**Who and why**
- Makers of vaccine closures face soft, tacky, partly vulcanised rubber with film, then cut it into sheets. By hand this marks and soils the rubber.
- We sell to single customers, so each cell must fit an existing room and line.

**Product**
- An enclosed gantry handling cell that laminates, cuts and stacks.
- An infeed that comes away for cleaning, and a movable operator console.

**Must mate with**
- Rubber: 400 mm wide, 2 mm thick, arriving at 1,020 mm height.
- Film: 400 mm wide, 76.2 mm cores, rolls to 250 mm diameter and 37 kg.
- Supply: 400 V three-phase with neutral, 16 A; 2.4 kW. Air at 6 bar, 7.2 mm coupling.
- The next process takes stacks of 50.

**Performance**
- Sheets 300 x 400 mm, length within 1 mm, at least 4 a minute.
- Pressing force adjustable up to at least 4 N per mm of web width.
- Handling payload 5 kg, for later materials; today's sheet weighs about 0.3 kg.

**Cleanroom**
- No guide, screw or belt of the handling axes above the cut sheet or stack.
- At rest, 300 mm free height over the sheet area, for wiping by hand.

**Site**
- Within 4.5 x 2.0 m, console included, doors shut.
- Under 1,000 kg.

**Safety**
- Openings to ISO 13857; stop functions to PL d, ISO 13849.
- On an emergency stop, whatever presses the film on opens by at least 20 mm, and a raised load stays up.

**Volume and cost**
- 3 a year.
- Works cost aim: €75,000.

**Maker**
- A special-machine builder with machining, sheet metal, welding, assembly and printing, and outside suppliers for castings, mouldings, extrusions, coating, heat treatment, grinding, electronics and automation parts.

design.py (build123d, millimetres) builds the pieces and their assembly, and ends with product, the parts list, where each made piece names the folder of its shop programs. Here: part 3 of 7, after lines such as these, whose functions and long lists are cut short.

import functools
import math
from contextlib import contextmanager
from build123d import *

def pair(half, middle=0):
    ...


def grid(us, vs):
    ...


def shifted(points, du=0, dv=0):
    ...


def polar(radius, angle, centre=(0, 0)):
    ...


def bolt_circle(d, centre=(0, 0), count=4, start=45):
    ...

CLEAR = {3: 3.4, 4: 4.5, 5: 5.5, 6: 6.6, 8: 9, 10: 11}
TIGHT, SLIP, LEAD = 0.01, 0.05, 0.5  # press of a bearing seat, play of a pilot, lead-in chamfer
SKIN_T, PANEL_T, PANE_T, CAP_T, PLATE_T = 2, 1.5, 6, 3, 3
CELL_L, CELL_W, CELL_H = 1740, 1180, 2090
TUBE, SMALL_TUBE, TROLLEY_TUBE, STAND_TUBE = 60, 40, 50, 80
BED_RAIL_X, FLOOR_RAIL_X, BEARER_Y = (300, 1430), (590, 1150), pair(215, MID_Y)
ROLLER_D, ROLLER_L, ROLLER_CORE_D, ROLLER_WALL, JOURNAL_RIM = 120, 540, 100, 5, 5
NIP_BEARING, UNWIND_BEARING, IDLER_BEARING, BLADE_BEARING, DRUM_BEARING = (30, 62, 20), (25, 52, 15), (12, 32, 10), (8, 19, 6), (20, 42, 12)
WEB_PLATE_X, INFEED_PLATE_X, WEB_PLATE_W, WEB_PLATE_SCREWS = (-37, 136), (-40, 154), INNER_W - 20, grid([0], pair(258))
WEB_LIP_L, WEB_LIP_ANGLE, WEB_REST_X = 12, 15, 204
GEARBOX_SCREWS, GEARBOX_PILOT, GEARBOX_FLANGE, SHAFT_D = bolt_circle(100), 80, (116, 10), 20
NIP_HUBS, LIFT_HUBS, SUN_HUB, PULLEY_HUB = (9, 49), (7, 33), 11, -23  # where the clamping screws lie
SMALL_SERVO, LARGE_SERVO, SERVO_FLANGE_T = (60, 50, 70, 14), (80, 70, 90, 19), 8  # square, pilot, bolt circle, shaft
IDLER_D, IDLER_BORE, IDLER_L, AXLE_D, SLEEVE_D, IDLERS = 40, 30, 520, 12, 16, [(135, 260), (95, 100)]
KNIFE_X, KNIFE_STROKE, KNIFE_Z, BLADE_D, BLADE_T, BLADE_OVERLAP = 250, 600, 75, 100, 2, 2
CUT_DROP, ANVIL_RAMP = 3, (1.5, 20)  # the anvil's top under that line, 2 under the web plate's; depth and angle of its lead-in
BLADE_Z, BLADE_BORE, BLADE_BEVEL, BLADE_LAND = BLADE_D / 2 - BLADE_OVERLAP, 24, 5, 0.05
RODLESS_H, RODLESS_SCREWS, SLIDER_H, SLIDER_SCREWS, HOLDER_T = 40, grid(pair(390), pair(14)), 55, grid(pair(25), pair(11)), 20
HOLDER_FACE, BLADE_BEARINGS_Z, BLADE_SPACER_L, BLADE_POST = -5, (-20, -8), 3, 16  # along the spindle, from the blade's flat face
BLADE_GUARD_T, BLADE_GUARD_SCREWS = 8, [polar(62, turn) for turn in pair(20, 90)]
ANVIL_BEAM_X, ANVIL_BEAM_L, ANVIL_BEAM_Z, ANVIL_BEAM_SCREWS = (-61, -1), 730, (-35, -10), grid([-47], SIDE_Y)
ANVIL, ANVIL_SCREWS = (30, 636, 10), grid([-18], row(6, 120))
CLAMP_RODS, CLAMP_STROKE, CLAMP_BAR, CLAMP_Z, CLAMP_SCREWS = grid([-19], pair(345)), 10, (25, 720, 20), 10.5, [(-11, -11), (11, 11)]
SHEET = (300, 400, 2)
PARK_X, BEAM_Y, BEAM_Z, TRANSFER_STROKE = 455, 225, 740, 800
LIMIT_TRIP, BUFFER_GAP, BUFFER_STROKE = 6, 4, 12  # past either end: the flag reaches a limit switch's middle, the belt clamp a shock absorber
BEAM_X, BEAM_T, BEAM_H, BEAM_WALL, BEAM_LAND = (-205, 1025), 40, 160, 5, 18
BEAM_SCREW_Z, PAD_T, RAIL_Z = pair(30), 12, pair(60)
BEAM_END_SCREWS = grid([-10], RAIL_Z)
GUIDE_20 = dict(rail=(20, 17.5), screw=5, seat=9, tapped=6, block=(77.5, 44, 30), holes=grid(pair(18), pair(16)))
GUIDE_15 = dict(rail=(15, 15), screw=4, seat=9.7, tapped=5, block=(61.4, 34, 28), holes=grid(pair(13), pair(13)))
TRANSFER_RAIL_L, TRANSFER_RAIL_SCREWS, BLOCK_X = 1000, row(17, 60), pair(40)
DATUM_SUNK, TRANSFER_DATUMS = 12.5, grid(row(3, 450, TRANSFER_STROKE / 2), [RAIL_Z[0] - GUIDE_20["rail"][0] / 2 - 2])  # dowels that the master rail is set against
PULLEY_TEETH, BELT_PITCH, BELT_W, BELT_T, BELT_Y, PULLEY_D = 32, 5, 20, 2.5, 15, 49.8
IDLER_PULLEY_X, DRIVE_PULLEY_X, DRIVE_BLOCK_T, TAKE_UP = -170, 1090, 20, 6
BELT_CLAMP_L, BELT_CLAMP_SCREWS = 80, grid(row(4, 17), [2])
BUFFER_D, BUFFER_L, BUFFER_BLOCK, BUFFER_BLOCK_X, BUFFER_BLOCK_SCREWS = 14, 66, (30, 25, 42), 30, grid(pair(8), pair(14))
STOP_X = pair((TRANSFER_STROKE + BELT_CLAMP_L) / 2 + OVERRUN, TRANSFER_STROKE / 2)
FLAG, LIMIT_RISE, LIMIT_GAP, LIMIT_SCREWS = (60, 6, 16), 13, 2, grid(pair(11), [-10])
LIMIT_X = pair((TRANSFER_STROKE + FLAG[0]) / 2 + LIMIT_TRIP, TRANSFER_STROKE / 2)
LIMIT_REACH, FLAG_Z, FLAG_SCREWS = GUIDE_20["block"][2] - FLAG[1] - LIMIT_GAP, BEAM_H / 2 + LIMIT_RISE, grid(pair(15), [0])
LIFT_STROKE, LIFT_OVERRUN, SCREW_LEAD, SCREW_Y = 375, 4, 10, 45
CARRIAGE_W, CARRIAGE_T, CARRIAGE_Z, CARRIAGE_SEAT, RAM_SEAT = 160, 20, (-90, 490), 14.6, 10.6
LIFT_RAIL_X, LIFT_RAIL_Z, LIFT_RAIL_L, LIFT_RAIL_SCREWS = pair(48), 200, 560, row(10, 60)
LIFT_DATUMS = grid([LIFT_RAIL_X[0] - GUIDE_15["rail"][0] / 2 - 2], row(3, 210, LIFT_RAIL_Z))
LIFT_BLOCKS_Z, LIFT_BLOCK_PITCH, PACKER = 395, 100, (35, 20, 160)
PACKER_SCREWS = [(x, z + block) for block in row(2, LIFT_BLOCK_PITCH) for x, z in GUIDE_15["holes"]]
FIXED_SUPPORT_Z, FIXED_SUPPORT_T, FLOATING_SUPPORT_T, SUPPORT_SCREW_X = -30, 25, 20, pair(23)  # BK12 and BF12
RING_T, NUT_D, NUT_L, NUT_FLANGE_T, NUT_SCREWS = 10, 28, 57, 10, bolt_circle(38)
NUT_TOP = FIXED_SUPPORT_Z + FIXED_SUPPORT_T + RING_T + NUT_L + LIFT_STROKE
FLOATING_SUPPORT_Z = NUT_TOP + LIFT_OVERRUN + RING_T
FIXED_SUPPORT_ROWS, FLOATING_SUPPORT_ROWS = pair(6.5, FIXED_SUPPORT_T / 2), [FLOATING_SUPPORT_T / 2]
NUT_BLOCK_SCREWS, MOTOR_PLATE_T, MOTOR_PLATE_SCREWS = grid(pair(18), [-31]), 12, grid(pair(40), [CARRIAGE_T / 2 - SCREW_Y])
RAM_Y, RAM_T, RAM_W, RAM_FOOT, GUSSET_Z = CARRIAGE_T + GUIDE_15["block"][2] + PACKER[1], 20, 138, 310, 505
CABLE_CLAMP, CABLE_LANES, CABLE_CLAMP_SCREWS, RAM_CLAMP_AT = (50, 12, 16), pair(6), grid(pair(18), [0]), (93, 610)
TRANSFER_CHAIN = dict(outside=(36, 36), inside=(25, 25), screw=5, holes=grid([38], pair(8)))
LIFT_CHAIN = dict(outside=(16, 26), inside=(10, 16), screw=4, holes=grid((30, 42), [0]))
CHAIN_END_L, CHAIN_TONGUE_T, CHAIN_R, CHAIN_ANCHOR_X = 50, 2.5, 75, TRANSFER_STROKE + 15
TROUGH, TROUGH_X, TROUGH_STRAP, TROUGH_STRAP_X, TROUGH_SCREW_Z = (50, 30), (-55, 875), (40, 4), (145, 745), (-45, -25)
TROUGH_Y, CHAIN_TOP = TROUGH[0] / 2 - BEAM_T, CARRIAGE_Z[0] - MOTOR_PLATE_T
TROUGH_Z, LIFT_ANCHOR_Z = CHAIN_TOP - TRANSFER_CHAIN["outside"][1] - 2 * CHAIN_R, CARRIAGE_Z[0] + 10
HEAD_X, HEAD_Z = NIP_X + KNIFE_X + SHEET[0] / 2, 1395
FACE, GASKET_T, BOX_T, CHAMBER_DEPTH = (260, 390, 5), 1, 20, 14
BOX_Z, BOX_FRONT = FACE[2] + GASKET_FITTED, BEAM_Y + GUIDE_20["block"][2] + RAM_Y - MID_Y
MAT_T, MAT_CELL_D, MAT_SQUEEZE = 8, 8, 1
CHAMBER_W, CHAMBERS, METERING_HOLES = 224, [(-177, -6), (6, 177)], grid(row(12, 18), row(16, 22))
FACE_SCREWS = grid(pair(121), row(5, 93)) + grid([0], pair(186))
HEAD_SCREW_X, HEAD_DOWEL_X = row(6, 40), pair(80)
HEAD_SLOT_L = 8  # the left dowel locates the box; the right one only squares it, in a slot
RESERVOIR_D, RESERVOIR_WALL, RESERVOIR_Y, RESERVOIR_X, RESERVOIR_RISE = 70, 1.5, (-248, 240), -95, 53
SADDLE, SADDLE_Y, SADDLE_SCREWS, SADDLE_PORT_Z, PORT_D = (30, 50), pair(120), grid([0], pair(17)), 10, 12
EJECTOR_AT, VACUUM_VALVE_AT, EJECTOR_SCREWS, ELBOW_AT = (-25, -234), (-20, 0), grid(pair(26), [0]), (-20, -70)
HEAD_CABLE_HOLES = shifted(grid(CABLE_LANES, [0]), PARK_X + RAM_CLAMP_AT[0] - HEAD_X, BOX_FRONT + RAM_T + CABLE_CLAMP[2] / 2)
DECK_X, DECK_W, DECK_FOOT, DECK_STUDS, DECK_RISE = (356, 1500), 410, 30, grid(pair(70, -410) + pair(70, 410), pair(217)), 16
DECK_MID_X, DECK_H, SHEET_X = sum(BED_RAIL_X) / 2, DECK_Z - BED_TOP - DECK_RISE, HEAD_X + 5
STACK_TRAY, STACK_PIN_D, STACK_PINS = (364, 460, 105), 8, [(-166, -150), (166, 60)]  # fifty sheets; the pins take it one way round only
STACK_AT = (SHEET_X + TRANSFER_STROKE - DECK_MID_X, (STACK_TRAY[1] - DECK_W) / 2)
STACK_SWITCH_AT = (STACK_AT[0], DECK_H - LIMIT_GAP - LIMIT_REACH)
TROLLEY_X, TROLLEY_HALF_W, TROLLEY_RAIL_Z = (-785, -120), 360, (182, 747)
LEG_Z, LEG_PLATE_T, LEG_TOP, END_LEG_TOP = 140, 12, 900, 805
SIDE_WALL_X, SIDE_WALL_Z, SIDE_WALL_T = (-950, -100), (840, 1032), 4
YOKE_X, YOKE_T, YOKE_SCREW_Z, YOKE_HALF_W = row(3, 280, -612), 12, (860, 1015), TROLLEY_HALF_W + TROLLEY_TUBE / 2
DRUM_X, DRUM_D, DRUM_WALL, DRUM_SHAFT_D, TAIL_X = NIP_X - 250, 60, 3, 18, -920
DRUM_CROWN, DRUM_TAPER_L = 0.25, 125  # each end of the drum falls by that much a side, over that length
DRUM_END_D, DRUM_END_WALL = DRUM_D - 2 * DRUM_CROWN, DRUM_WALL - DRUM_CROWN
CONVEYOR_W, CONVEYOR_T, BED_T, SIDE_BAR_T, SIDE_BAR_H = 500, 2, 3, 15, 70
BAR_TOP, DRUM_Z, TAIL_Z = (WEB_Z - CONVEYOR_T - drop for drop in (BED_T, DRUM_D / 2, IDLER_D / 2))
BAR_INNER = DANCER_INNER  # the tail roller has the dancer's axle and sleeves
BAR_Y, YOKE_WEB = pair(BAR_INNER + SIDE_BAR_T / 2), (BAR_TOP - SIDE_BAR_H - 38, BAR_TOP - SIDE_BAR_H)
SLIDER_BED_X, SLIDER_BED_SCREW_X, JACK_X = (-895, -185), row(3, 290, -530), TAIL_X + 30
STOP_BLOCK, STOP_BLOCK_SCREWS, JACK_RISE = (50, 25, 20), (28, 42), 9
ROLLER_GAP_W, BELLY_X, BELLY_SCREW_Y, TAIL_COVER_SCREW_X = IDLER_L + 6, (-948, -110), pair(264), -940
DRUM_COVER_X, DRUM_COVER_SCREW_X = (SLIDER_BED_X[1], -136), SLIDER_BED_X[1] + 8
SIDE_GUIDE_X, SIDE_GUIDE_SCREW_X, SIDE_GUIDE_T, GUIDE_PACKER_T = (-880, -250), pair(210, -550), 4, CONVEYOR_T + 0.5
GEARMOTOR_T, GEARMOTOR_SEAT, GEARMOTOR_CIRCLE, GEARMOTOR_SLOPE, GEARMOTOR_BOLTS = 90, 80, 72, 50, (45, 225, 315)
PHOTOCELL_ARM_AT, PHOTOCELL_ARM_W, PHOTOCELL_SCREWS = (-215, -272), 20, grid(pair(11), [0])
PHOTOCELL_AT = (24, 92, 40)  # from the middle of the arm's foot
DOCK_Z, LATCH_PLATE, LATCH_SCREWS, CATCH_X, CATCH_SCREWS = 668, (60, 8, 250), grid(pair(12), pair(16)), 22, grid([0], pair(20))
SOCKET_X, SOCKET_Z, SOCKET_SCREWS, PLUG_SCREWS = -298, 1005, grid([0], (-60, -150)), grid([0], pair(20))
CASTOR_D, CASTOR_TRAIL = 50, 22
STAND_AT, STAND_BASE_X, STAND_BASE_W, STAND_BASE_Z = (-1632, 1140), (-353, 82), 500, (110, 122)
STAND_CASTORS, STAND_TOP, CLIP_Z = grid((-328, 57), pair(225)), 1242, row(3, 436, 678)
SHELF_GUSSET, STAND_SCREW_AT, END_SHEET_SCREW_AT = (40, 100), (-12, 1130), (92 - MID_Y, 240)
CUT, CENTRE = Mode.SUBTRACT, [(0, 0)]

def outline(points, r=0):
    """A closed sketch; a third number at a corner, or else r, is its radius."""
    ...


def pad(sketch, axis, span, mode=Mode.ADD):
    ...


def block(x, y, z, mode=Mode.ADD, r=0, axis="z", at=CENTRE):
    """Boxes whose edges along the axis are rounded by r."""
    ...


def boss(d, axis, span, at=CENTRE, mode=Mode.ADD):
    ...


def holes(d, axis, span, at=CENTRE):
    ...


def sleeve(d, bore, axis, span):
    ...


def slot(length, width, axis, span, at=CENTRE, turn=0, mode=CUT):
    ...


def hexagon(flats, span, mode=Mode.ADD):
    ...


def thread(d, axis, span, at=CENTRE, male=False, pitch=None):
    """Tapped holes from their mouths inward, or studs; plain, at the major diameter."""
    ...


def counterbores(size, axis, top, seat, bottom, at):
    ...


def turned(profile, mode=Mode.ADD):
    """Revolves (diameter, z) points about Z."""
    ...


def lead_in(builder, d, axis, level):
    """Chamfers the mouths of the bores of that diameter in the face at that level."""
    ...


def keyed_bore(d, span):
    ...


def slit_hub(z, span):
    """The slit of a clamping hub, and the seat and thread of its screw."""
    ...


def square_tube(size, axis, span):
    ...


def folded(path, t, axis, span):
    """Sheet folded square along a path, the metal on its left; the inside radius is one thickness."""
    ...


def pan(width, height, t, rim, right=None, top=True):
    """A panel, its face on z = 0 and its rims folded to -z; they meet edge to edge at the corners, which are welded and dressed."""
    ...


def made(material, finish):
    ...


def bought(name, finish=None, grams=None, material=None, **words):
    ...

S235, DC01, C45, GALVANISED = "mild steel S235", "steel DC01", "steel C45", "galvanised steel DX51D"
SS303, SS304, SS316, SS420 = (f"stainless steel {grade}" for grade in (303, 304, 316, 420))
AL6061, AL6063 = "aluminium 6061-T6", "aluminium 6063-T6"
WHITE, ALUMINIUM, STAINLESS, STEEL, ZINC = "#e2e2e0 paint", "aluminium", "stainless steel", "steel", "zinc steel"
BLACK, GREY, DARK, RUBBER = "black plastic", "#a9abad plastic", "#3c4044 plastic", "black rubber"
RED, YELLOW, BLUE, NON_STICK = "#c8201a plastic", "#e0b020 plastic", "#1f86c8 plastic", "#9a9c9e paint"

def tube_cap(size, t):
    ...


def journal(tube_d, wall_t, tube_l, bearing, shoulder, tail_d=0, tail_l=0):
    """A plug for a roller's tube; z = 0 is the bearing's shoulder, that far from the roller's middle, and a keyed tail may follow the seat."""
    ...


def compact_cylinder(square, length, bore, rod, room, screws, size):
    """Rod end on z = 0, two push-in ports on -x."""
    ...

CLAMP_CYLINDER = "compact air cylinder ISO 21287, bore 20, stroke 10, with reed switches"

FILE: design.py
@made(AL6061, ALUMINIUM)
def make_blade_holder():
    with BuildPart() as p:
        block((0, HOLDER_T), 70, (-40, 42))
        counterbores(5, "x", HOLDER_T, 14, 0, SLIDER_SCREWS)
        holes(BLADE_BEARING[1] - TIGHT, "x", (0, HOLDER_T - HOLDER_FACE + BLADE_BEARINGS_Z[1]), [(0, BLADE_Z - KNIFE_Z)])  # the anvil draws the bearings on to this seat's floor
        holes(16, "x", (0, HOLDER_T), [(0, BLADE_Z - KNIFE_Z)])
        lead_in(p, BLADE_BEARING[1] - TIGHT, "x", 0)
        thread(5, "x", (HOLDER_T, 0), shifted(BLADE_GUARD_SCREWS, 0, BLADE_Z - KNIFE_Z))
    return p.part


@made(AL6061, ALUMINIUM)
def make_blade_guard():
    """Rings the edge at 3, down to 8 over the anvil; the blade comes out sideways without it being taken off."""
    with BuildPart() as p:
        through = (0, BLADE_GUARD_T)
        sleeve(BLADE_D + 42, BLADE_D + 6, "z", through)
        block(2 * BLADE_D, (-BLADE_D, 8 - BLADE_Z), through, CUT)
        fillet(p.edges().filter_by(Axis.Z).group_by(Axis.Y)[0], 2)
        holes(CLEAR[5], "z", through, BLADE_GUARD_SCREWS)
    return p.part


@bought("large washer ISO 7093 M5, stainless", STAINLESS, 1.5, SS304)
def make_large_washer():
    with BuildPart() as p:
        sleeve(15, 5.3, "z", (0, 1.2))
    return p.part


@bought("stainless compression spring 1.8 x 12.6, free length 15, 29 N/mm, ground ends", STAINLESS, 3, SS304)
def make_blade_spring():
    """Fitted 11 long, it holds the blade on the hub's flange with 116 N. Nothing slides: the anvil, set 0.3 into the blade's plane,
    rocks the blade about the flange's far rim, and so bears on its edge with 116 x 20 / 69 = 34 N."""
    with BuildPart() as p:
        low, top = BLADE_T + BLADE_SPACER_L, BLADE_POST
        with BuildLine():
            coil = Helix((top - low) / 4.5, top - low, 5.4, (0, 0, low))
        with BuildSketch(Plane(coil @ 0, z_dir=coil % 0)):
            Circle(1.8 / 2)
        sweep(is_frenet=True)
        block(20, 20, (low, top), Mode.INTERSECT)
    return p.part


@made(SS420, STAINLESS)
def make_blade():
    with BuildPart() as p:
        turned([(BLADE_BORE, 0), (BLADE_D, 0), (BLADE_D, BLADE_LAND), (BLADE_D - 2 * BLADE_BEVEL, BLADE_T), (BLADE_BORE, BLADE_T)])
    return p.part


@made(SS303, STAINLESS)
def make_blade_hub():
    """Journal, flange, the blade's pilot and the spring's post in one."""
    with BuildPart() as p:
        (back, shoulder), seat, pilot = BLADE_BEARINGS_Z, BLADE_BEARING[0] - TIGHT, BLADE_BORE - SLIP
        tail, flange, step = back + 0.2, HOLDER_FACE + 1, BLADE_T - 0.2
        turned([(0, tail), (seat - 0.6, tail), (seat, tail + 0.3), (seat, shoulder), (11, shoulder), (11, flange), (40, flange), (40, 0),
                (pilot, 0), (pilot, step - 0.3), (pilot - 0.6, step), (8, step), (8, BLADE_POST), (0, BLADE_POST)])
        thread(5, "z", (tail, tail + 10))
        thread(5, "z", (BLADE_POST, BLADE_POST - 10))
        holes(2, "y", (20, 14), [(0, flange / 2)])  # for a tommy bar, while a screw is turned
    return p.part


@made(SS304, STAINLESS)
def make_blade_spacer():
    with BuildPart() as p:
        sleeve(30, 8.5, "z", (0, BLADE_SPACER_L))  # loose on the post, between spring and blade
    return p.part


@made(AL6061, ALUMINIUM)
def make_anvil_beam():
    with BuildPart() as p:
        low, top = ANVIL_BEAM_Z
        block(ANVIL_BEAM_X, ANVIL_BEAM_L, ANVIL_BEAM_Z)
        holes(CLEAR[8], "z", ANVIL_BEAM_Z, ANVIL_BEAM_SCREWS)
        holes(11, "z", ANVIL_BEAM_Z, CLAMP_RODS)
        thread(4, "z", (top, top - 13), ANVIL_SCREWS)
        thread(5, "z", (top, top - 12), shifted(WEB_PLATE_SCREWS, WEB_REST_X - KNIFE_X))
        thread(4, "z", (low, low + 11), [screw for rod in CLAMP_RODS for screw in shifted(CLAMP_SCREWS, *rod)])
    return p.part


@made(SS420, STAINLESS)
def make_anvil():
    with BuildPart() as p:
        block((-ANVIL[0], 0), ANVIL[1], (-ANVIL[2], 0))
        depth, angle = ANVIL_RAMP
        pad(outline([(-ANVIL[0], 0), (-ANVIL[0], -depth), (depth / math.tan(math.radians(angle)) - ANVIL[0], 0)]), "y", ANVIL[1], CUT)
        counterbores(4, "z", 0, -4.5, -ANVIL[2], ANVIL_SCREWS)
    return p.part


@made(SS304, STAINLESS)
def make_clamp_bar():
    with BuildPart() as p:
        block(*CLAMP_BAR[:2], (0, CLAMP_BAR[2]))
        holes(CLEAR[6], "z", (0, CLAMP_BAR[2]), [(0, y) for _, y in CLAMP_RODS])
    return p.part


@bought(CLAMP_CYLINDER, ALUMINIUM, 130, AL6063)
def make_clamp_cylinder():
    return compact_cylinder(36, 47, 20, 10, (12, 26 + CLAMP_STROKE), [(x, -y) for x, y in CLAMP_SCREWS], 4)


@bought(CLAMP_CYLINDER, STAINLESS, 50, SS304)
def make_clamp_piston():
    with BuildPart() as p:
        tip = ANVIL_BEAM_Z[0] - CLAMP_Z
        boss(19.9, "z", (12, 26))
        boss(10, "z", (tip, 12))
        thread(6, "z", (tip, tip + 12))
    return p.part


# ---------------------------------------------------------------- Transfer axis

def beam_section():
    """Outline and hollows across y and z: thick lands under the rails and along the middle."""
    half, back = BEAM_H / 2, BEAM_WALL - BEAM_T
    hollow = [(back, 2.5), (-BEAM_LAND, 2.5), (-BEAM_LAND, 20), (-BEAM_WALL, 20), (-BEAM_WALL, 52), (-BEAM_LAND, 52), (-BEAM_LAND, half - BEAM_WALL), (back, half - BEAM_WALL)]
    return [(y, z, 2) for y, z in ((-BEAM_T, -half), (0, -half), (0, half), (-BEAM_T, half))], [[(y, side * z, 2) for y, z in hollow] for side in (-1, 1)]


@made(AL6063, ALUMINIUM)
def make_transfer_beam():
    with BuildPart() as p:
        rim, hollows = beam_section()
        pad(outline(rim), "x", BEAM_X)
        for hollow in hollows:
            pad(outline(hollow), "x", BEAM_X, CUT)
        thread(8, "x", (BEAM_X[1], BEAM_X[1] - 24), BEAM_END_SCREWS)
        counterbores(8, "y", 0, -BEAM_WALL, -BEAM_T, grid([x - PARK_X for x in BED_RAIL_X], BEAM_SCREW_Z))
        thread(5, "y", (0, -BEAM_LAND), shifted(grid(TRANSFER_RAIL_SCREWS, RAIL_Z), TRANSFER_STROKE / 2))
        thread(5, "y", (0, -BEAM_LAND), [screw for x, side in zip(STOP_X, (-1, 1)) for screw in shifted(BUFFER_BLOCK_SCREWS, x + side * BUFFER_BLOCK_X)])
        holes(4, "y", (0, -DATUM_SUNK - 2), TRANSFER_DATUMS)
        thread(4, "y", (-BEAM_T, BEAM_WALL - BEAM_T), grid(TROUGH_STRAP_X, TROUGH_SCREW_Z))
        thread(8, "y", (0, -BEAM_LAND), [(IDLER_PULLEY_X, TAKE_UP)])
        thread(4, "z", (BEAM_H / 2, BEAM_H / 2 - 12), [screw for x in LIMIT_X for screw in shifted(LIMIT_SCREWS, x)])
    return p.part


def guide_rail(guide, length, screws):
    """Along x, standing on z = 0."""
    with BuildPart() as p:
        width, height = guide["rail"]
        block(length, width, (0, height))
        holes(5, "x", length, grid(pair(width / 2 + 1), [height - 6]))
        counterbores(guide["screw"], "z", height, guide["seat"], 0, grid(screws, [0]))
    return p.part


def guide_block(guide):
    with BuildPart() as p:
        (length, width, height), (rail_w, rail_h) = guide["block"], guide["rail"]
        block(length - 24, width, (4.5, height))
        block(length, width - 2, (4.5, height - 1))
        block(length, rail_w + 0.1, (0, rail_h + 0.05), CUT)
        boss(4.9, "x", length, grid(pair(rail_w / 2 + 1), [rail_h - 6]))
        thread(guide["screw"], "z", (height, height - guide["tapped"]), guide["holes"])
    return p.part


TRANSFER_GUIDE, LIFT_GUIDE = (f"linear guide HGH{size}CA, rail with two sealed blocks" for size in (20, 15))


@bought(TRANSFER_GUIDE, STEEL, 2210, "bearing steel 100Cr6")
def make_transfer_rail():
    return guide_rail(GUIDE_20, TRANSFER_RAIL_L, TRANSFER_RAIL_SCREWS)


@bought(TRANSFER_GUIDE, STEEL, 300, "bearing steel 100Cr6")
def make_transfer_block():
    return guide_block(GUIDE_20)


@made(AL6061, ALUMINIUM)
def make_drive_block():
    with BuildPart() as p:
        root, through = BEAM_X[1] - DRIVE_PULLEY_X, (-DRIVE_BLOCK_T, 0)
        half = [(root, 72), (root + 20, 72), (root + 20, 46, 7), (50, 46, 10)]
        pad(outline(half + [(x, -z, *r) for x, z, *r in half[::-1]], 2), "y", through)
        holes(64, "y", through)
        holes(GEARBOX_PILOT, "y", (-DRIVE_BLOCK_T, 4 - DRIVE_BLOCK_T))
        lead_in(p, GEARBOX_PILOT, "y", -DRIVE_BLOCK_T)
        thread(6, "y", through, GEARBOX_SCREWS)
        holes(CLEAR[8], "x", (root, root + 20), BEAM_END_SCREWS)
    return p.part


def pulley():
    boss(PULLEY_D, "z", BELT_W + 2)
    holes(3, "z", BELT_W + 2, bolt_circle(PULLEY_D - 1.2, count=PULLEY_TEETH))
    for side in (-1, 1):
        boss(56, "z", (side * (BELT_W / 2 + 1), side * (BELT_W / 2 + 3)))


@bought("toothed pulley HTD 5M, 32 teeth, clamping hub, keyed bore 20", ALUMINIUM, 150, AL6061)
def make_drive_pulley():
    with BuildPart() as p:
        pulley()
        boss(40, "z", (-30, -BELT_W / 2 - 3))
        keyed_bore(SHAFT_D, 60)
        slit_hub(PULLEY_HUB, pair(7, PULLEY_HUB))
    return p.part


TENSION_PULLEY = "toothed idler pulley HTD 5M, 32 teeth, on sealed ball bearings and a tensioning sleeve 6 off centre"


@bought(TENSION_PULLEY, ALUMINIUM, 140, AL6061)
def make_idler_pulley():
    with BuildPart() as p:
        pulley()
        holes(25.1, "z", 30)
    return p.part


@bought(TENSION_PULLEY, STEEL, 100, C45)
def make_eccentric_sleeve():
    """At mid-throw. Turned in, it slackens the belt by 12 to be walked over a flange; turned out, it has 6 for the 3.2 that tension and tolerance take."""
    with BuildPart() as p:
        boss(32, "z", (-BELT_Y, -13.05))
        boss(25, "z", 28)
        hexagon(27, (13.05, 16))
        holes(8.4, "z", 32, [(0, TAKE_UP)])
    return p.part


def belt_loop(first, second, t, width):
    """A closed belt about y on two wheels, each (x, z, diameter)."""
    (x0, z0, d0), (x1, z1, d1) = first, second
    line = math.degrees(math.atan2(z1 - z0, x1 - x0))
    wrap = math.degrees(math.acos((d0 - d1) / 2 / math.hypot(x1 - x0, z1 - z0)))
    for more, mode in ((t, Mode.ADD), (0, CUT)):
        a = [polar(d0 / 2 + more, line + turn, (x0, z0)) for turn in (wrap, 180, -wrap)]
        b = [polar(d1 / 2 + more, line + turn, (x1, z1)) for turn in (-wrap, 0, wrap)]
        with BuildSketch() as sketch:
            with BuildLine():
                ThreePointArc(*a)
                Line(a[2], b[0])
                ThreePointArc(*b)
                Line(b[2], a[0])
            make_face()
        pad(sketch.sketch, "y", width, mode)


@bought("toothed belt HTD 5M 20 x 2680, polyurethane with steel cords", RUBBER, 250, "TPU")
def make_transfer_belt():
    with BuildPart() as p:
        belt_loop((IDLER_PULLEY_X, 0, PULLEY_D), (DRIVE_PULLEY_X, 0, PULLEY_D), BELT_T, BELT_W)
    return p.part


@bought("toothed clamp block for belt HTD 5M 20", ALUMINIUM, 260, AL6061)
def make_belt_clamp():
    with BuildPart() as p:
        top = GUIDE_20["block"][2]
        block(BELT_CLAMP_L, (3, top), (-12, 35))
        block(BELT_CLAMP_L, (3, BELT_Y + BELT_W / 2 + 0.2), (PULLEY_D / 2, PULLEY_D / 2 + BELT_T), CUT)
        thread(5, "y", (top, top - 14), BELT_CLAMP_SCREWS)
    return p.part


@made(AL6061, ALUMINIUM)
def make_buffer_block():
    with BuildPart() as p:
        length, height, width = BUFFER_BLOCK
        block(length, (0, height), width)
        counterbores(5, "y", height, height - 5.5, 0, BUFFER_BLOCK_SCREWS)
        thread(BUFFER_D, "x", length, [(height / 2, 0)], pitch=1.5)
    return p.part


SHOCK_ABSORBER = "hydraulic shock absorber M14 x 1.5, stroke 12, 30 J, with return spring and end stop"  # a runaway at 1 m/s brings 16 J, and the drive 10 more


@bought(SHOCK_ABSORBER, "blackened steel", 60, C45)
def make_buffer():
    with BuildPart() as p:
        thread(BUFFER_D, "z", (0, -BUFFER_L), male=True, pitch=1.5)
        holes(5.1, "z", (0, -10))
        holes(9.1, "z", (-10, -16 - BUFFER_STROKE))
    return p.part


@bought(SHOCK_ABSORBER, STAINLESS, 8, SS304)
def make_buffer_rod():
    with BuildPart() as p:
        boss(5, "z", (-10, BUFFER_STROKE))
        boss(9, "z", (-16, -10))
    return p.part


@bought("locknut M14 x 1.5 of a shock absorber", ZINC, 4, S235)
def make_buffer_nut():
    with BuildPart() as p:
        hexagon(17, (0, 5))
        thread(BUFFER_D, "z", (0, 5), pitch=1.5)
    return p.part


@bought("inductive limit switch M12 24 V, range 4, in a clamp block", "#e07820 plastic", 40, "PBT-GF30")
def make_limit_switch():
    with BuildPart() as p:
        block(32, (-20, 0), (0, 22), r=2)
        boss(12, "y", (-30, LIMIT_REACH), [(0, LIMIT_RISE)])
        holes(CLEAR[4], "z", (0, 22), LIMIT_SCREWS)
    return p.part


@made(S235, ZINC)
def make_limit_flag():
    with BuildPart() as p:
        block(FLAG[0], (-FLAG[1], 0), FLAG[2])
        thread(5, "y", (0, -FLAG[1]), FLAG_SCREWS)
    return p.part


@made(SS304, STAINLESS)
def make_chain_trough():
    with BuildPart() as p:
        half, top = TROUGH[0] / 2, TROUGH[1] - SKIN_T
        folded([(-half, top), (-half, -SKIN_T), (half, -SKIN_T), (half, top)], SKIN_T, "x", TROUGH_X)
        holes(CLEAR[5], "z", (0, -SKIN_T), shifted(TRANSFER_CHAIN["holes"], CHAIN_ANCHOR_X))
    return p.part


@made(SS304, STAINLESS)
def make_trough_strap():
    with BuildPart() as p:
        width, t = TROUGH_STRAP
        block(width, (-t, 0), (TROUGH_Z + 6, TROUGH_SCREW_Z[1] + 10))
        holes(CLEAR[4], "y", (-t, 0), grid([0], TROUGH_SCREW_Z))
    return p.part


def chain_end(chain):
    """The chain meets it at x = 0; the leads leave over its tongue, and are tied to the comb there."""
    with BuildPart() as p:
        (width, height), (inside_w, inside_h) = chain["outside"], chain["inside"]
        block((0, 24), width, (0, height))
        block((0, CHAIN_END_L), width, (0, CHAIN_TONGUE_T))
        block((0, 24), inside_w, pair(inside_h / 2, height / 2), CUT)
        holes(CLEAR[chain["screw"]], "z", (0, CHAIN_TONGUE_T), chain["holes"])
    return p.part


@bought("end bracket with strain relief of a closed energy chain 36 x 36, bend radius 75", BLACK, 30, "PA6-GF30")
def make_transfer_chain_end():
    return chain_end(TRANSFER_CHAIN)


@bought("end bracket with strain relief of an energy chain 26 x 16, bend radius 28", BLACK, 8, "PA6-GF30")
def make_lift_chain_end():
    return chain_end(LIFT_CHAIN)

# ---------------------------------------------------------------- Lift and vacuum head

CARRIAGE_SCREWS = [screw for x, z in grid(BLOCK_X, RAIL_Z) for screw in shifted(GUIDE_20["holes"], x, z)]
SUPPORT_SCREWS = grid(SUPPORT_SCREW_X, [FIXED_SUPPORT_Z + z for z in FIXED_SUPPORT_ROWS] + [FLOATING_SUPPORT_Z + z for z in FLOATING_SUPPORT_ROWS])


def lift_chain_threads(t, mouth):
    """In the right-hand edge of a plate of that thickness."""
    thread(4, "x", (CARRIAGE_W / 2, CARRIAGE_W / 2 - 10), [(t / 2, mouth + along) for along, _ in LIFT_CHAIN["holes"]])


@made(AL6061, ALUMINIUM)
def make_carriage_plate():
    with BuildPart() as p:
        block(CARRIAGE_W, (0, CARRIAGE_T), CARRIAGE_Z, r=5, axis="y")
        slot(300, 44, "y", (0, CARRIAGE_T), [(0, 270)], turn=90)
        counterbores(5, "y", CARRIAGE_T, CARRIAGE_SEAT, 0, CARRIAGE_SCREWS + BELT_CLAMP_SCREWS + shifted(FLAG_SCREWS, 0, FLAG_Z))
        holes(4, "y", (CARRIAGE_T, 0), LIFT_DATUMS)
        lift_chain_threads(CARRIAGE_T, LIFT_ANCHOR_Z)
        thread(4, "y", (CARRIAGE_T, CARRIAGE_T - 14), shifted(grid(LIFT_RAIL_X, LIFT_RAIL_SCREWS), 0, LIFT_RAIL_Z))
        thread(6, "y", (CARRIAGE_T, 0), SUPPORT_SCREWS)
        thread(6, "z", (CARRIAGE_Z[0], CARRIAGE_Z[0] + 17), shifted(MOTOR_PLATE_SCREWS, 0, SCREW_Y))
    return p.part


@bought(LIFT_GUIDE, STEEL, 810, "bearing steel 100Cr6")
def make_lift_rail():
    return guide_rail(GUIDE_15, LIFT_RAIL_L, LIFT_RAIL_SCREWS)


@bought(LIFT_GUIDE, STEEL, 180, "bearing steel 100Cr6")
def make_lift_block():
    return guide_block(GUIDE_15)


@made(AL6061, ALUMINIUM)
def make_motor_plate():
    with BuildPart() as p:
        through, chain = (0, MOTOR_PLATE_T), TROUGH_Y - GUIDE_20["block"][2] - SCREW_Y
        block(100, (chain - TRANSFER_CHAIN["outside"][0] / 2, 38), through)  # reaches under the beam, and tows the energy chain
        thread(5, "z", through, shifted(TRANSFER_CHAIN["holes"], 0, chain))
        holes(SMALL_SERVO[1], "z", through)
        lead_in(p, SMALL_SERVO[1], "z", 0)
        thread(5, "z", through, bolt_circle(SMALL_SERVO[2]))
        holes(CLEAR[6], "z", through, MOTOR_PLATE_SCREWS)
    return p.part


def screw_support(t, rows):
    with BuildPart() as p:
        foot = CARRIAGE_T - SCREW_Y
        pad(outline([(-30, foot), (30, foot), (30, 8), (17, 8), (17, 18), (-17, 18), (-17, 8), (-30, 8)]), "z", (0, t))
        holes(17.1, "z", (0, t))
        holes(24.1, "z", (4, t - 4))
        holes(CLEAR[6], "y", (foot, 8), grid(SUPPORT_SCREW_X, rows))
    return p.part


def support_race(t, bore):
    with BuildPart() as p:
        boss(24, "z", (4.03, t - 4.03))
        sleeve(17, bore - TIGHT, "z", (0, t))
    return p.part


FIXED_SUPPORT, FLOATING_SUPPORT = "fixed support BK12, paired angular-contact bearings", "floating support BF12, sealed ball bearing"


@bought(FIXED_SUPPORT, "blackened steel", 350, C45)
def make_fixed_support():
    return screw_support(FIXED_SUPPORT_T, FIXED_SUPPORT_ROWS)


@bought(FIXED_SUPPORT, STEEL, 40, "bearing steel 100Cr6")
def make_fixed_support_race():
    return support_race(FIXED_SUPPORT_T, 12)


@bought(FLOATING_SUPPORT, "blackened steel", 280, C45)
def make_floating_support():
    return screw_support(FLOATING_SUPPORT_T, FLOATING_SUPPORT_ROWS)


@bought(FLOATING_SUPPORT, STEEL, 20, "bearing steel 100Cr6")
def make_floating_support_race():
    return support_race(FLOATING_SUPPORT_T, 10)


BALL_SCREW = "ball screw 16 x 10 with flanged nut and wipers, ends for BK12 and BF12"


@bought(BALL_SCREW, STEEL, 760, "bearing steel 100Cr6")
def make_ball_screw():
    with BuildPart() as p:
        low, top = FIXED_SUPPORT_Z + FIXED_SUPPORT_T, FLOATING_SUPPORT_Z
        boss(10, "z", (FIXED_SUPPORT_Z - 32, top + 16))
        boss(12, "z", (FIXED_SUPPORT_Z, low))
        boss(16, "z", (low, top))
        thread(12, "z", (FIXED_SUPPORT_Z + 2, FIXED_SUPPORT_Z - 14), male=True, pitch=1)
    return p.part


@bought(BALL_SCREW, STEEL, 230, "bearing steel 100Cr6")
def make_ball_nut():
    with BuildPart() as p:
        boss(48, "z", (0, NUT_FLANGE_T))
        block(48, 10, (0, NUT_FLANGE_T), CUT, at=grid([0], pair(25)))
        sleeve(NUT_D - SLIP, 16.1, "z", (NUT_FLANGE_T - NUT_L, NUT_FLANGE_T))
        holes(CLEAR[5], "z", (0, NUT_FLANGE_T), NUT_SCREWS)
    return p.part


@bought("precision locknut M12 x 1", "blackened steel", 18, C45)
def make_screw_locknut():
    with BuildPart() as p:
        boss(16.5, "z", (0, -2))
        block(19, 19, (-2, -11), r=3)
        thread(12, "z", (0, -11), pitch=1)
    return p.part


@bought("backlash-free jaw coupling 12 Nm with clamping hubs, bores 14 and 10", ALUMINIUM, 110, AL6061)
def make_lift_coupling():
    with BuildPart() as p:
        turned([(14, 0), (40, 0), (40, 15), (37, 15), (37, 25), (40, 25), (40, 40), (10, 40), (10, 20), (14, 20)])
        for z in LIFT_HUBS:
            slit_hub(z, pair(7, z))
    return p.part


@made("rubber NBR", RUBBER)
def make_buffer_ring():
    with BuildPart() as p:
        sleeve(28, 18, "z", (0, RING_T))
    return p.part


@made(AL6061, ALUMINIUM)
def make_nut_block():
    with BuildPart() as p:
        back = RAM_Y - SCREW_Y
        block(50, (back - 45, back), (-40, 0))
        holes(NUT_D, "z", (-40, 0))
        lead_in(p, NUT_D, "z", 0)
        thread(5, "z", (0, -13), NUT_SCREWS)
        thread(6, "y", (back, back - 14), NUT_BLOCK_SCREWS)
    return p.part


@made(AL6061, ALUMINIUM)
def make_ram_packer():
    with BuildPart() as p:
        block(PACKER[0], (-PACKER[1], 0), PACKER[2])
        holes(CLEAR[4], "y", (-PACKER[1], 0), PACKER_SCREWS)
    return p.part


@made(AL6061, "#d4d4d0 paint")
def make_lift_ram():
    with BuildPart() as p:
        half, top, head_x = RAM_W / 2, HEAD_Z + BOX_Z - BEAM_Z, HEAD_X - PARK_X
        tip = head_x + FACE[0] / 2
        ear = [(CARRIAGE_W / 2, RAM_FOOT), (CARRIAGE_W / 2, RAM_FOOT + CHAIN_END_L + 4), (half, RAM_FOOT + CHAIN_END_L + 20, 10)]  # for the energy chain
        pad(outline([(-half, RAM_FOOT), *ear, (half, GUSSET_Z, 20), (tip, top - 12), (tip, top), (-half, top)], 2), "y", (0, RAM_T))
        lift_chain_threads(RAM_T, RAM_FOOT)
        counterbores(4, "y", RAM_T, RAM_SEAT, 0, [screw for x in LIFT_RAIL_X for screw in shifted(PACKER_SCREWS, x, LIFT_BLOCKS_Z)])
        holes(CLEAR[6], "y", (0, RAM_T), shifted(NUT_BLOCK_SCREWS, 0, NUT_TOP - NUT_FLANGE_T))
        thread(4, "y", (RAM_T, RAM_T - 11), shifted(CABLE_CLAMP_SCREWS, *RAM_CLAMP_AT))
        thread(8, "z", (top, top - 24), shifted(grid(HEAD_SCREW_X, [RAM_T / 2]), head_x))  # 9.4 kN each at the lift's peak force, against 16 of preload
        holes(6, "z", (top, top - 12), shifted(grid(HEAD_DOWEL_X, [RAM_T / 2]), head_x))
    return p.part


@made(AL6061, "#f6f6f4 paint")
def make_vacuum_box():
    with BuildPart() as p:
        through, mount_y = (0, BOX_T), [BOX_FRONT + RAM_T / 2]
        block(FACE[0], (BOX_FRONT, FACE[1] / 2), through, r=5)
        for chamber in CHAMBERS:
            block(CHAMBER_W, chamber, (0, CHAMBER_DEPTH), CUT, r=10)
        holes(CLEAR[8], "z", through, grid(HEAD_SCREW_X, mount_y))
        holes(6, "z", through, grid(HEAD_DOWEL_X[:1], mount_y))
        slot(HEAD_SLOT_L, 6, "z", through, grid(HEAD_DOWEL_X[1:], mount_y))
        holes(8, "z", through, HEAD_CABLE_HOLES)
        holes(CLEAR[5], "z", through, [screw for y in SADDLE_Y for screw in shifted(SADDLE_SCREWS, RESERVOIR_X, y)])
        thread(4, "z", (0, 13), FACE_SCREWS)
        thread(4, "z", through, shifted(EJECTOR_SCREWS, *EJECTOR_AT))
        thread(4, "z", (BOX_T, BOX_T - 10), shifted(EJECTOR_SCREWS, *VACUUM_VALVE_AT))
        thread(8, "z", (CHAMBER_DEPTH, BOX_T), [ELBOW_AT])
    return p.part


@made(AL6061, "#f6f6f4 paint")
def make_suction_face():
    with BuildPart() as p:
        block(*FACE[:2], (0, FACE[2]), r=5)
        holes(1, "z", (0, FACE[2]), METERING_HOLES)
        with Locations(Plane.XY.rotated((180, 0, 0))), Locations(*FACE_SCREWS):
            CounterSinkHole(CLEAR[4] / 2, 1.12 * 4, counter_sink_angle=90)
    return p.part


@made("silicone", "white rubber")
def make_vacuum_gasket():
    with BuildPart() as p:
        block(*FACE[:2], (0, GASKET_T), r=5)
        for chamber in CHAMBERS:
            block(CHAMBER_W, chamber, (0, GASKET_T), CUT, r=10)
        block(40, 20, (0, GASKET_T), CUT)  # joins the two chambers under their rib
        holes(CLEAR[4], "z", (0, GASKET_T), FACE_SCREWS)
    return p.part


@made("foam", "white rubber")
def make_suction_mat():
    """Closed-cell sponge. Its 192 cells come to 96 cm2, and hold 480 N at 0.5 bar below the air."""
    with BuildPart() as p:
        through = (-MAT_T, 0)
        block(*FACE[:2], through, r=5)
        holes(MAT_CELL_D, "z", through, METERING_HOLES)
        holes(9.5, "z", through, FACE_SCREWS)
    return p.part


@made("silicone", "white rubber")
def make_saddle_gasket():
    with BuildPart() as p:
        block(*SADDLE, (0, GASKET_T), r=1)
        holes(CLEAR[5], "z", (0, GASKET_T), SADDLE_SCREWS)
    return p.part


@made(SS304, "chrome")
def make_reservoir_tube():
    with BuildPart() as p:
        sleeve(RESERVOIR_D, RESERVOIR_D - 2 * RESERVOIR_WALL, "y", RESERVOIR_Y)
        holes(PORT_D - 2, "z", (-RESERVOIR_D, 0), grid([0], SADDLE_Y))
    return p.part


@made(SS304, "chrome")
def make_reservoir_end():
    with BuildPart() as p:
        boss(RESERVOIR_D, "z", (0, SKIN_T))
    return p.part


@made(SS304, STAINLESS)
def make_reservoir_saddle():
    with BuildPart() as p:
        block(*SADDLE, (0, RESERVOIR_RISE - RESERVOIR_D / 2 + 3))
        holes(RESERVOIR_D, "y", SADDLE[1], [(0, RESERVOIR_RISE)])
        holes(PORT_D, "z", (0, RESERVOIR_RISE))
        thread(5, "z", (0, 11), SADDLE_SCREWS)
        thread(8, "x", (SADDLE[0] / 2, 3), [(0, SADDLE_PORT_Z)])
    return p.part


def vacuum_unit(height):
    with BuildPart() as p:
        block(64, 24, (0, 6), r=3)
        block(42, 24, (6, height), r=3)
        holes(CLEAR[4], "z", (0, 6), EJECTOR_SCREWS)
    return p.part


@bought("compact vacuum ejector 24 V, 40 l/min, with check valve and vacuum switch", "white plastic", 150, "PBT-GF30")
def make_ejector():
    """Keeps the reservoir's 1.7 litres at 0.85 bar below the air."""
    return vacuum_unit(42)


@bought("bistable 3/2 vacuum solenoid valve 24 V with filter and vacuum switch", "white plastic", 110, "PBT-GF30")
def make_vacuum_valve():
    """Opens the box's 1.1 litres to the reservoir, which gives 0.5 bar at once, or vents them; it stays put without power."""
    return vacuum_unit(28)


@bought("swivelling push-in elbow M8 with sealing ring, for 6 mm hose", "white plastic", 12, "brass CW617N")
def make_vacuum_elbow():
    with BuildPart() as p:
        thread(8, "z", (0, -6), male=True)
        hexagon(12, (0, 5))
        boss(11, "z", (5, 21))
        boss(10, "y", (-18, 0), [(0, 14)])
        holes(4, "z", (-6, 17))
        holes(3.8, "y", (-18, 0), [(0, 14)])
    return p.part


@made(SS316, NON_STICK)
def make_deck():
    """Stands between nuts on eight studs, four under the sheet and four under the tray, by which it is levelled to the suction mat."""
    with BuildPart() as p:
        half = DECK_W / 2
        side = [(half + DECK_FOOT, SKIN_T), (half, SKIN_T), (half, DECK_H)]
        folded(side + [(-y, z) for y, z in side[::-1]], SKIN_T, "x", [x - DECK_MID_X for x in DECK_X])
        holes(7, "z", (0, SKIN_T), DECK_STUDS)
        holes(5.2, "z", (DECK_H, DECK_H - SKIN_T), shifted(STACK_PINS, *STACK_AT))
        holes(CLEAR[4], "y", (half, half - SKIN_T), shifted(LIMIT_SCREWS, *STACK_SWITCH_AT))
    return p.part


@bought("stainless locating pin 8 x 12 with a tapered nose and stud M5", STAINLESS, 5, SS303)
def make_stack_pin():
    with BuildPart() as p:
        turned([(0, 0), (STACK_PIN_D, 0), (STACK_PIN_D, 6), (3, 12), (0, 12)])
        thread(5, "z", (0, -9), male=True)
    return p.part


@made(SS316, STAINLESS)
def make_stack_tray():
    with BuildPart() as p:
        pan(*STACK_TRAY[:2], PANEL_T, STACK_TRAY[2], top=False)
        first, second = [(x, -y) for x, y in STACK_PINS]
        holes(STACK_PIN_D + 0.5, "z", (0, -PANEL_T), [first])
        holes(STACK_PIN_D + 1, "z", (0, -PANEL_T), [second])
    return p.part


@bought("cut sheet of laminated rubber 300 x 400 x 2", "#8a8d92 rubber", 300, "rubber", prop=True)
def make_rubber_sheet():
    with BuildPart() as p:
        block(*SHEET[:2], (-SHEET[2], 0))
    return p.part


# ---------------------------------------------------------------- Conveyor

@made(S235, WHITE)
def make_trolley_leg():
    with BuildPart() as p:
        square_tube(TROLLEY_TUBE, "z", (LEG_Z, LEG_TOP))
    return p.part


@made(S235, WHITE)
def make_trolley_end_leg():
    with BuildPart() as p:
        square_tube(TROLLEY_TUBE, "z", (LEG_Z, END_LEG_TOP))
    return p.part


@made(S235, WHITE)
def make_trolley_upright():
    with BuildPart() as p:
        square_tube(TROLLEY_TUBE, "z", (TROLLEY_RAIL_Z[1] + TROLLEY_TUBE / 2, LEG_TOP))
    return p.part


@made(S235, WHITE)
def make_trolley_side_rail():
    with BuildPart() as p:
        square_tube(TROLLEY_TUBE, "x", TROLLEY_X[1] - TROLLEY_X[0] - TROLLEY_TUBE)
    return p.part


@made(S235, WHITE)
def make_trolley_cross_rail():
    with BuildPart() as p:
        square_tube(TROLLEY_TUBE, "y", 2 * TROLLEY_HALF_W - TROLLEY_TUBE)
    return p.part


@made(S235, WHITE)
def make_trolley_end_rail():
    with BuildPart() as p:
        square_tube(TROLLEY_TUBE, "y", CELL_W - 2 * TROLLEY_TUBE)
    return p.part


@made(DC01, WHITE)
def make_trolley_end_sheet():
    with BuildPart() as p:
        block((-PANEL_T, 0), CELL_W - 2 * TROLLEY_TUBE, TROLLEY_RAIL_Z[1] - TROLLEY_RAIL_Z[0] - TROLLEY_TUBE)
        holes(CLEAR[5], "x", (-PANEL_T, 0), [END_SHEET_SCREW_AT])
    return p.part


@made(S235, WHITE)
def make_castor_plate():
    with BuildPart() as p:
        tube_cap(TROLLEY_TUBE, LEG_PLATE_T)
        thread(12, "z", (LEG_PLATE_T, 0))
    return p.part


@made(S235, WHITE)
def make_leg_cap():
    with BuildPart() as p:
        tube_cap(TROLLEY_TUBE, CAP_T)
    return p.part


def conveyor_wall():
    (left, right), (low, top), leg = SIDE_WALL_X, SIDE_WALL_Z, TROLLEY_X[0]
    pad(outline([(left, low), (leg - 65, low), (leg - 25, low - 24), (leg + 25, low - 24), (leg + 65, low), (right, low), (right, top), (left, top)], 4), "y", SIDE_WALL_T)
    holes(CLEAR[6], "y", SIDE_WALL_T, grid(YOKE_X, YOKE_SCREW_Z))


@made(S235, WHITE)
def make_conveyor_front_wall():
    with BuildPart() as p:
        conveyor_wall()
        holes(26, "y", SIDE_WALL_T, [(SOCKET_X, SOCKET_Z)])
        thread(4, "y", SIDE_WALL_T, shifted(SOCKET_SCREWS, SOCKET_X, SOCKET_Z))
    return p.part


@made(S235, WHITE)
def make_conveyor_rear_wall():
    with BuildPart() as p:
        conveyor_wall()
    return p.part


@made(AL6061, ALUMINIUM)
def make_conveyor_yoke():
    with BuildPart() as p:
        edge, horn, low, top = YOKE_HALF_W, YOKE_HALF_W - 26, YOKE_SCREW_Z[0] - 10, YOKE_SCREW_Z[1] + 10
        half = [(horn, YOKE_WEB[0], 12), (horn, low), (edge, low), (edge, top), (horn, top), (horn, YOKE_WEB[1], 12)]
        pad(outline(half + [(-y, *rest) for y, *rest in half[::-1]], 2), "x", YOKE_T)
        holes(CLEAR[6], "z", YOKE_WEB, grid([0], BAR_Y))
        thread(5, "z", (YOKE_WEB[1], YOKE_WEB[1] - 12), grid([0], BELLY_SCREW_Y))
        for side in (-1, 1):
            thread(6, "y", (side * edge, side * (edge - 16)), grid([0], YOKE_SCREW_Z))
    return p.part


def side_bar(builder, side):
    """Inner face on y = 0 and top on z = 0; side is -1 in front and 1 behind."""
    through, drum = (0, side * SIDE_BAR_T), [(DRUM_X, DRUM_Z - BAR_TOP)]
    block(SIDE_WALL_X, through, (-SIDE_BAR_H, 0))
    holes(DRUM_BEARING[1], "y", (0, side * DRUM_BEARING[2]), drum)
    holes(34, "y", through, drum)
    lead_in(builder, DRUM_BEARING[1], "y", 0)
    slot(24, 7, "y", through, [(TAIL_X, TAIL_Z - BAR_TOP)])
    thread(5, "y", through, shifted(grid(STOP_BLOCK_SCREWS, [0]), JACK_X, TAIL_Z - BAR_TOP))
    thread(5, "z", (0, -12), grid((*SLIDER_BED_SCREW_X, *SIDE_GUIDE_SCREW_X, TAIL_COVER_SCREW_X, DRUM_COVER_SCREW_X), [through[1] / 2]))
    thread(6, "z", (-SIDE_BAR_H, 16 - SIDE_BAR_H), grid(YOKE_X, [through[1] / 2]))


@made(AL6061, ALUMINIUM)
def make_conveyor_front_bar():
    with BuildPart() as p:
        side_bar(p, -1)
    return p.part


@made(AL6061, ALUMINIUM)
def make_conveyor_rear_bar():
    with BuildPart() as p:
        side_bar(p, 1)
        thread(6, "y", (0, SIDE_BAR_T), [polar(GEARMOTOR_CIRCLE / 2, 180 + GEARMOTOR_SLOPE - turn, (DRUM_X, DRUM_Z - BAR_TOP)) for turn in GEARMOTOR_BOLTS])
    return p.part


@made(AL6061, ALUMINIUM)
def make_stop_block():
    """Carries a jack screw for the tail roller."""
    with BuildPart() as p:
        length, height, width = STOP_BLOCK
        block((0, length), (0, height), width)
        counterbores(5, "y", height, height - 5.5, 0, grid(STOP_BLOCK_SCREWS, [0]))
        thread(6, "x", (0, 15), [(JACK_RISE, 0)])
    return p.part


@made(SS304, STAINLESS)
def make_slider_bed():
    with BuildPart() as p:
        block(SLIDER_BED_X, 2 * (BAR_INNER + SIDE_BAR_T), (0, BED_T), r=3)
        holes(CLEAR[5], "z", (0, BED_T), grid((*SLIDER_BED_SCREW_X, *SIDE_GUIDE_SCREW_X), BAR_Y))
        thread(3, "z", (BED_T, 0), shifted(PHOTOCELL_SCREWS, *PHOTOCELL_ARM_AT))
    return p.part


@made(SS304, STAINLESS)
def make_drum_cover():
    """Closes the gap between the drum's end and a side bar."""
    with BuildPart() as p:
        block(DRUM_COVER_X, (ROLLER_GAP_W / 2, BAR_INNER + SIDE_BAR_T), BED_T, r=3)
        holes(CLEAR[5], "z", BED_T, [(DRUM_COVER_SCREW_X, BAR_Y[1])])
    return p.part


@made(SS304, STAINLESS)
def make_belly_pan():
    """Closes the belt's loop from below and in front of the drum."""
    with BuildPart() as p:
        tail, head = BELLY_X
        folded([(tail, 0), (head, 0), (head, SIDE_BAR_H - 3)], PANEL_T, "y", 2 * (BAR_INNER - 2))
        holes(6.6, "z", (0, PANEL_T), grid(YOKE_X, BELLY_SCREW_Y))
    return p.part


@made(SS304, STAINLESS)
def make_tail_cover():
    """Closes the conveyor's end and the gaps beside the tail roller; it comes off to set the jack screws."""
    with BuildPart() as p:
        end, top = SIDE_WALL_X[0] - 2 * PANEL_T, PANEL_T
        folded([(SLIDER_BED_X[0] - 2, top), (end, top), (end, -SIDE_BAR_H - 5)], PANEL_T, "y", 2 * (BAR_INNER + SIDE_BAR_T))
        block((end, 0), ROLLER_GAP_W, (-4, top), CUT)
        holes(CLEAR[5], "z", (0, top), grid([TAIL_COVER_SCREW_X], BAR_Y))
    return p.part


@made(SS304, STAINLESS)
def make_side_guide():
    """Lies 0.5 over the belt and 0.5 beside the rubber, with a flared mouth; its slots give 10 each way."""
    with BuildPart() as p:
        (tail, head), edge, screw = SIDE_GUIDE_X, SHEET[1] / 2 + 0.5, BAR_Y[1]
        ears = [(x + u, y) for x in SIDE_GUIDE_SCREW_X[::-1] for u, y in ((15, edge + 25), (15, screw + 22), (-15, screw + 22), (-15, edge + 25))]
        pad(outline([(tail, edge + 15), (tail + 80, edge, 50), (head, edge), (head, edge + 25), *ears, (tail, edge + 25)], 3), "z", SIDE_GUIDE_T)
        slot(20 + CLEAR[5], CLEAR[5], "z", SIDE_GUIDE_T, grid(SIDE_GUIDE_SCREW_X, [screw]), turn=90)
    return p.part


@made(SS304, STAINLESS)
def make_guide_packer():
    with BuildPart() as p:
        block(30, (-26, 9), (0, GUIDE_PACKER_T), r=3)
        holes(CLEAR[5], "z", (0, GUIDE_PACKER_T))
    return p.part


@made(SS304, STAINLESS)
def make_drum_tube():
    """Crowned, so that the flat belt centres itself."""
    with BuildPart() as p:
        end = IDLER_L / 2 - JOURNAL_RIM
        half = [(DRUM_D, end - DRUM_TAPER_L), (DRUM_END_D, end), (DRUM_D - 2 * DRUM_WALL, end)]
        turned(half + [(d, -z) for d, z in half[::-1]])
    return p.part


@made(SS304, STAINLESS)
def make_drum_journal():
    return journal(DRUM_END_D, DRUM_END_WALL, IDLER_L, DRUM_BEARING, BAR_INNER)


@made(SS304, STAINLESS)
def make_drum_drive_journal():
    return journal(DRUM_END_D, DRUM_END_WALL, IDLER_L, DRUM_BEARING, BAR_INNER, DRUM_SHAFT_D, 40)


@bought("conveyor belt 500 x 1700, white polyurethane, food grade, with a plastic lace that opens for a change", "white rubber", 1900, "TPU")
def make_conveyor_belt():
    with BuildPart() as p:
        belt_loop((TAIL_X, TAIL_Z - BAR_TOP, IDLER_D), (DRUM_X, DRUM_Z - BAR_TOP, DRUM_D), CONVEYOR_T, CONVEYOR_W)
    return p.part


GEARMOTOR = "right-angle gear motor 230 V 120 W, frame 90, 25:1, hollow shaft 18"


@bought(GEARMOTOR, "#8f979e paint", 4800, "aluminium A380")
def make_gearmotor():
    with BuildPart() as p:
        half = GEARMOTOR_T / 2
        block((-half, 75), GEARMOTOR_T, (0, GEARMOTOR_T), r=6, axis="x")
        boss(GEARMOTOR_T - 2, "x", (75, 210), [(0, half)])
        block((130, 190), (-70, 0), pair(25, half), r=3)
        holes(30.1, "z", (0, GEARMOTOR_T))
        holes(50.1, "z", (18, 40))
        counterbores(6, "z", GEARMOTOR_T, GEARMOTOR_SEAT, 0, bolt_circle(GEARMOTOR_CIRCLE))
    return p.part


@bought(GEARMOTOR, STEEL, 400, C45)
def make_gearmotor_shaft():
    with BuildPart() as p:
        boss(30, "z", (1, GEARMOTOR_T))
        boss(50, "z", (18.05, 39.95))
        keyed_bore(DRUM_SHAFT_D, (1, GEARMOTOR_T))
    return p.part


@made(SS304, STAINLESS)
def make_photocell_arm():
    """Holds the photocell 28 over the white belt and 20 inside the rubber's edge, looking down."""
    with BuildPart() as p:
        (face, reach, rise), ear = PHOTOCELL_AT, PHOTOCELL_SCREWS[1][0] + 7
        through = (face, face + SKIN_T)
        folded([(-ear, 0), (through[1], 0), (through[1], rise)], SKIN_T, "y", PHOTOCELL_ARM_W)
        block(through, (-PHOTOCELL_ARM_W / 2, reach + ear), pair(PHOTOCELL_ARM_W / 2, rise), r=3, axis="x")
        holes(CLEAR[3], "z", (0, SKIN_T), PHOTOCELL_SCREWS)
        thread(3, "x", through, shifted(PHOTOCELL_SCREWS, reach, rise))
    return p.part


@bought("diffuse photocell 24 V, flat housing", DARK, 20, "PBT-GF30")
def make_photocell():
    with BuildPart() as p:
        block(32, 20, (0, 11), r=2)
        holes(CLEAR[3], "z", (0, 11), PHOTOCELL_SCREWS)
    return p.part


CONNECTOR = "industrial connector 10-pole 400 V 16 A, panel socket and screw-locked hood"


@bought(CONNECTOR, "#c4c4c2 paint", 180, "aluminium A380")
def make_conveyor_socket():
    with BuildPart() as p:
        block(46, (-185, 27), (0, 8), r=4)
        holes(CLEAR[4], "z", (0, 8), SOCKET_SCREWS)
        thread(4, "z", (8, 0), PLUG_SCREWS)
    return p.part


@bought(CONNECTOR, "#88888a paint", 160, "aluminium A380")
def make_conveyor_plug():
    with BuildPart() as p:
        block(36, (-32, 30), (8, 50), r=5)
        counterbores(4, "z", 50, 21, 8, PLUG_SCREWS)
    return p.part


@made(S235, WHITE)
def make_docking_pin():
    with BuildPart() as p:
        shoulder = -TROLLEY_X[1] - TROLLEY_TUBE / 2 - PANEL_T
        turned([(0, 0), (32, 0), (32, shoulder), (16, shoulder), (16, shoulder + 10), (10, shoulder + 18), (0, shoulder + 18)])
    return p.part


@made(SS304, STAINLESS)
def make_latch_plate():
    with BuildPart() as p:
        top = END_LEG_TOP - DOCK_Z
        block(LATCH_PLATE[0], (top - LATCH_PLATE[2], top), (0, LATCH_PLATE[1]), r=3)
        thread(5, "z", (LATCH_PLATE[1], 0), LATCH_SCREWS)
    return p.part


LATCH = "over-centre toggle latch clamp 3 kN with U-hook"


@bought(LATCH, ZINC, 330, S235)
def make_toggle_latch():
    with BuildPart() as p:
        reach = CATCH_X - TROLLEY_X[1] + 6
        block(44, 46, (0, 3), r=4)
        pad(outline([(-20, 3), (20, 3), (20, 26), (-45, 36), (-85, 33), (-85, 21), (-45, 14)], 3), "y", 18)
        boss(12, "y", 38, [(-45, 24)])
        block((18, reach + 6), 26, (6, 12), r=8)
        block((26, reach), 14, (6, 12), CUT, r=3)
        holes(CLEAR[5], "z", (0, 3), LATCH_SCREWS)
    return p.part


@bought(LATCH, "#b01420 plastic", 20, "PVC")
def make_latch_grip():
    with BuildPart() as p:
        block((-148, -85), 26, (18, 36), r=8, axis="x")
        fillet(p.faces().sort_by(Axis.X)[0].edges(), 5)
    return p.part


@bought("catch of a toggle latch", ZINC, 45, S235)
def make_latch_catch():
    with BuildPart() as p:
        block(24, 54, (0, 3), r=4)
        boss(12, "z", (3, 26))
        holes(CLEAR[5], "z", (0, 3), CATCH_SCREWS)
    return p.part


CASTOR = "swivel castor 50 with brake and threaded stem M12"


@bought(CASTOR, ZINC, 230, S235)
def make_castor_fork():
    with BuildPart() as p:
        pad(outline([(-20, 62), (20, 62), (CASTOR_TRAIL + 12, 16, 8), (CASTOR_TRAIL - 8, 16, 6)]), "y", 28)
        block(100, 22, (0, 57), CUT)
        turned([(0, 60), (44, 60), (44, 68), (30, 74), (0, 74)])
        block((15, 48), 22, (57, 60), r=4)  # the brake's pedal
        hexagon(17, (74, 80))
        boss(8, "y", 32, [(CASTOR_TRAIL, CASTOR_D / 2)])
        thread(12, "z", (80, 200), male=True)
    return p.part


@bought(CASTOR, "#8c8478 plastic", 45, "PA6")
def make_castor_wheel():
    with BuildPart() as p:
        boss(CASTOR_D, "y", 20, [(CASTOR_TRAIL, CASTOR_D / 2)])
        fillet(p.edges().filter_by(GeomType.CIRCLE), 4)
        holes(8.1, "y", 20, [(CASTOR_TRAIL, CASTOR_D / 2)])
    return p.part


# ---------------------------------------------------------------- Console stand

@made(S235, WHITE)
def make_stand_base():
    with BuildPart() as p:
        block(STAND_BASE_X, STAND_BASE_W, STAND_BASE_Z, r=15)
        thread(12, "z", STAND_BASE_Z[::-1], STAND_CASTORS)
    return p.part
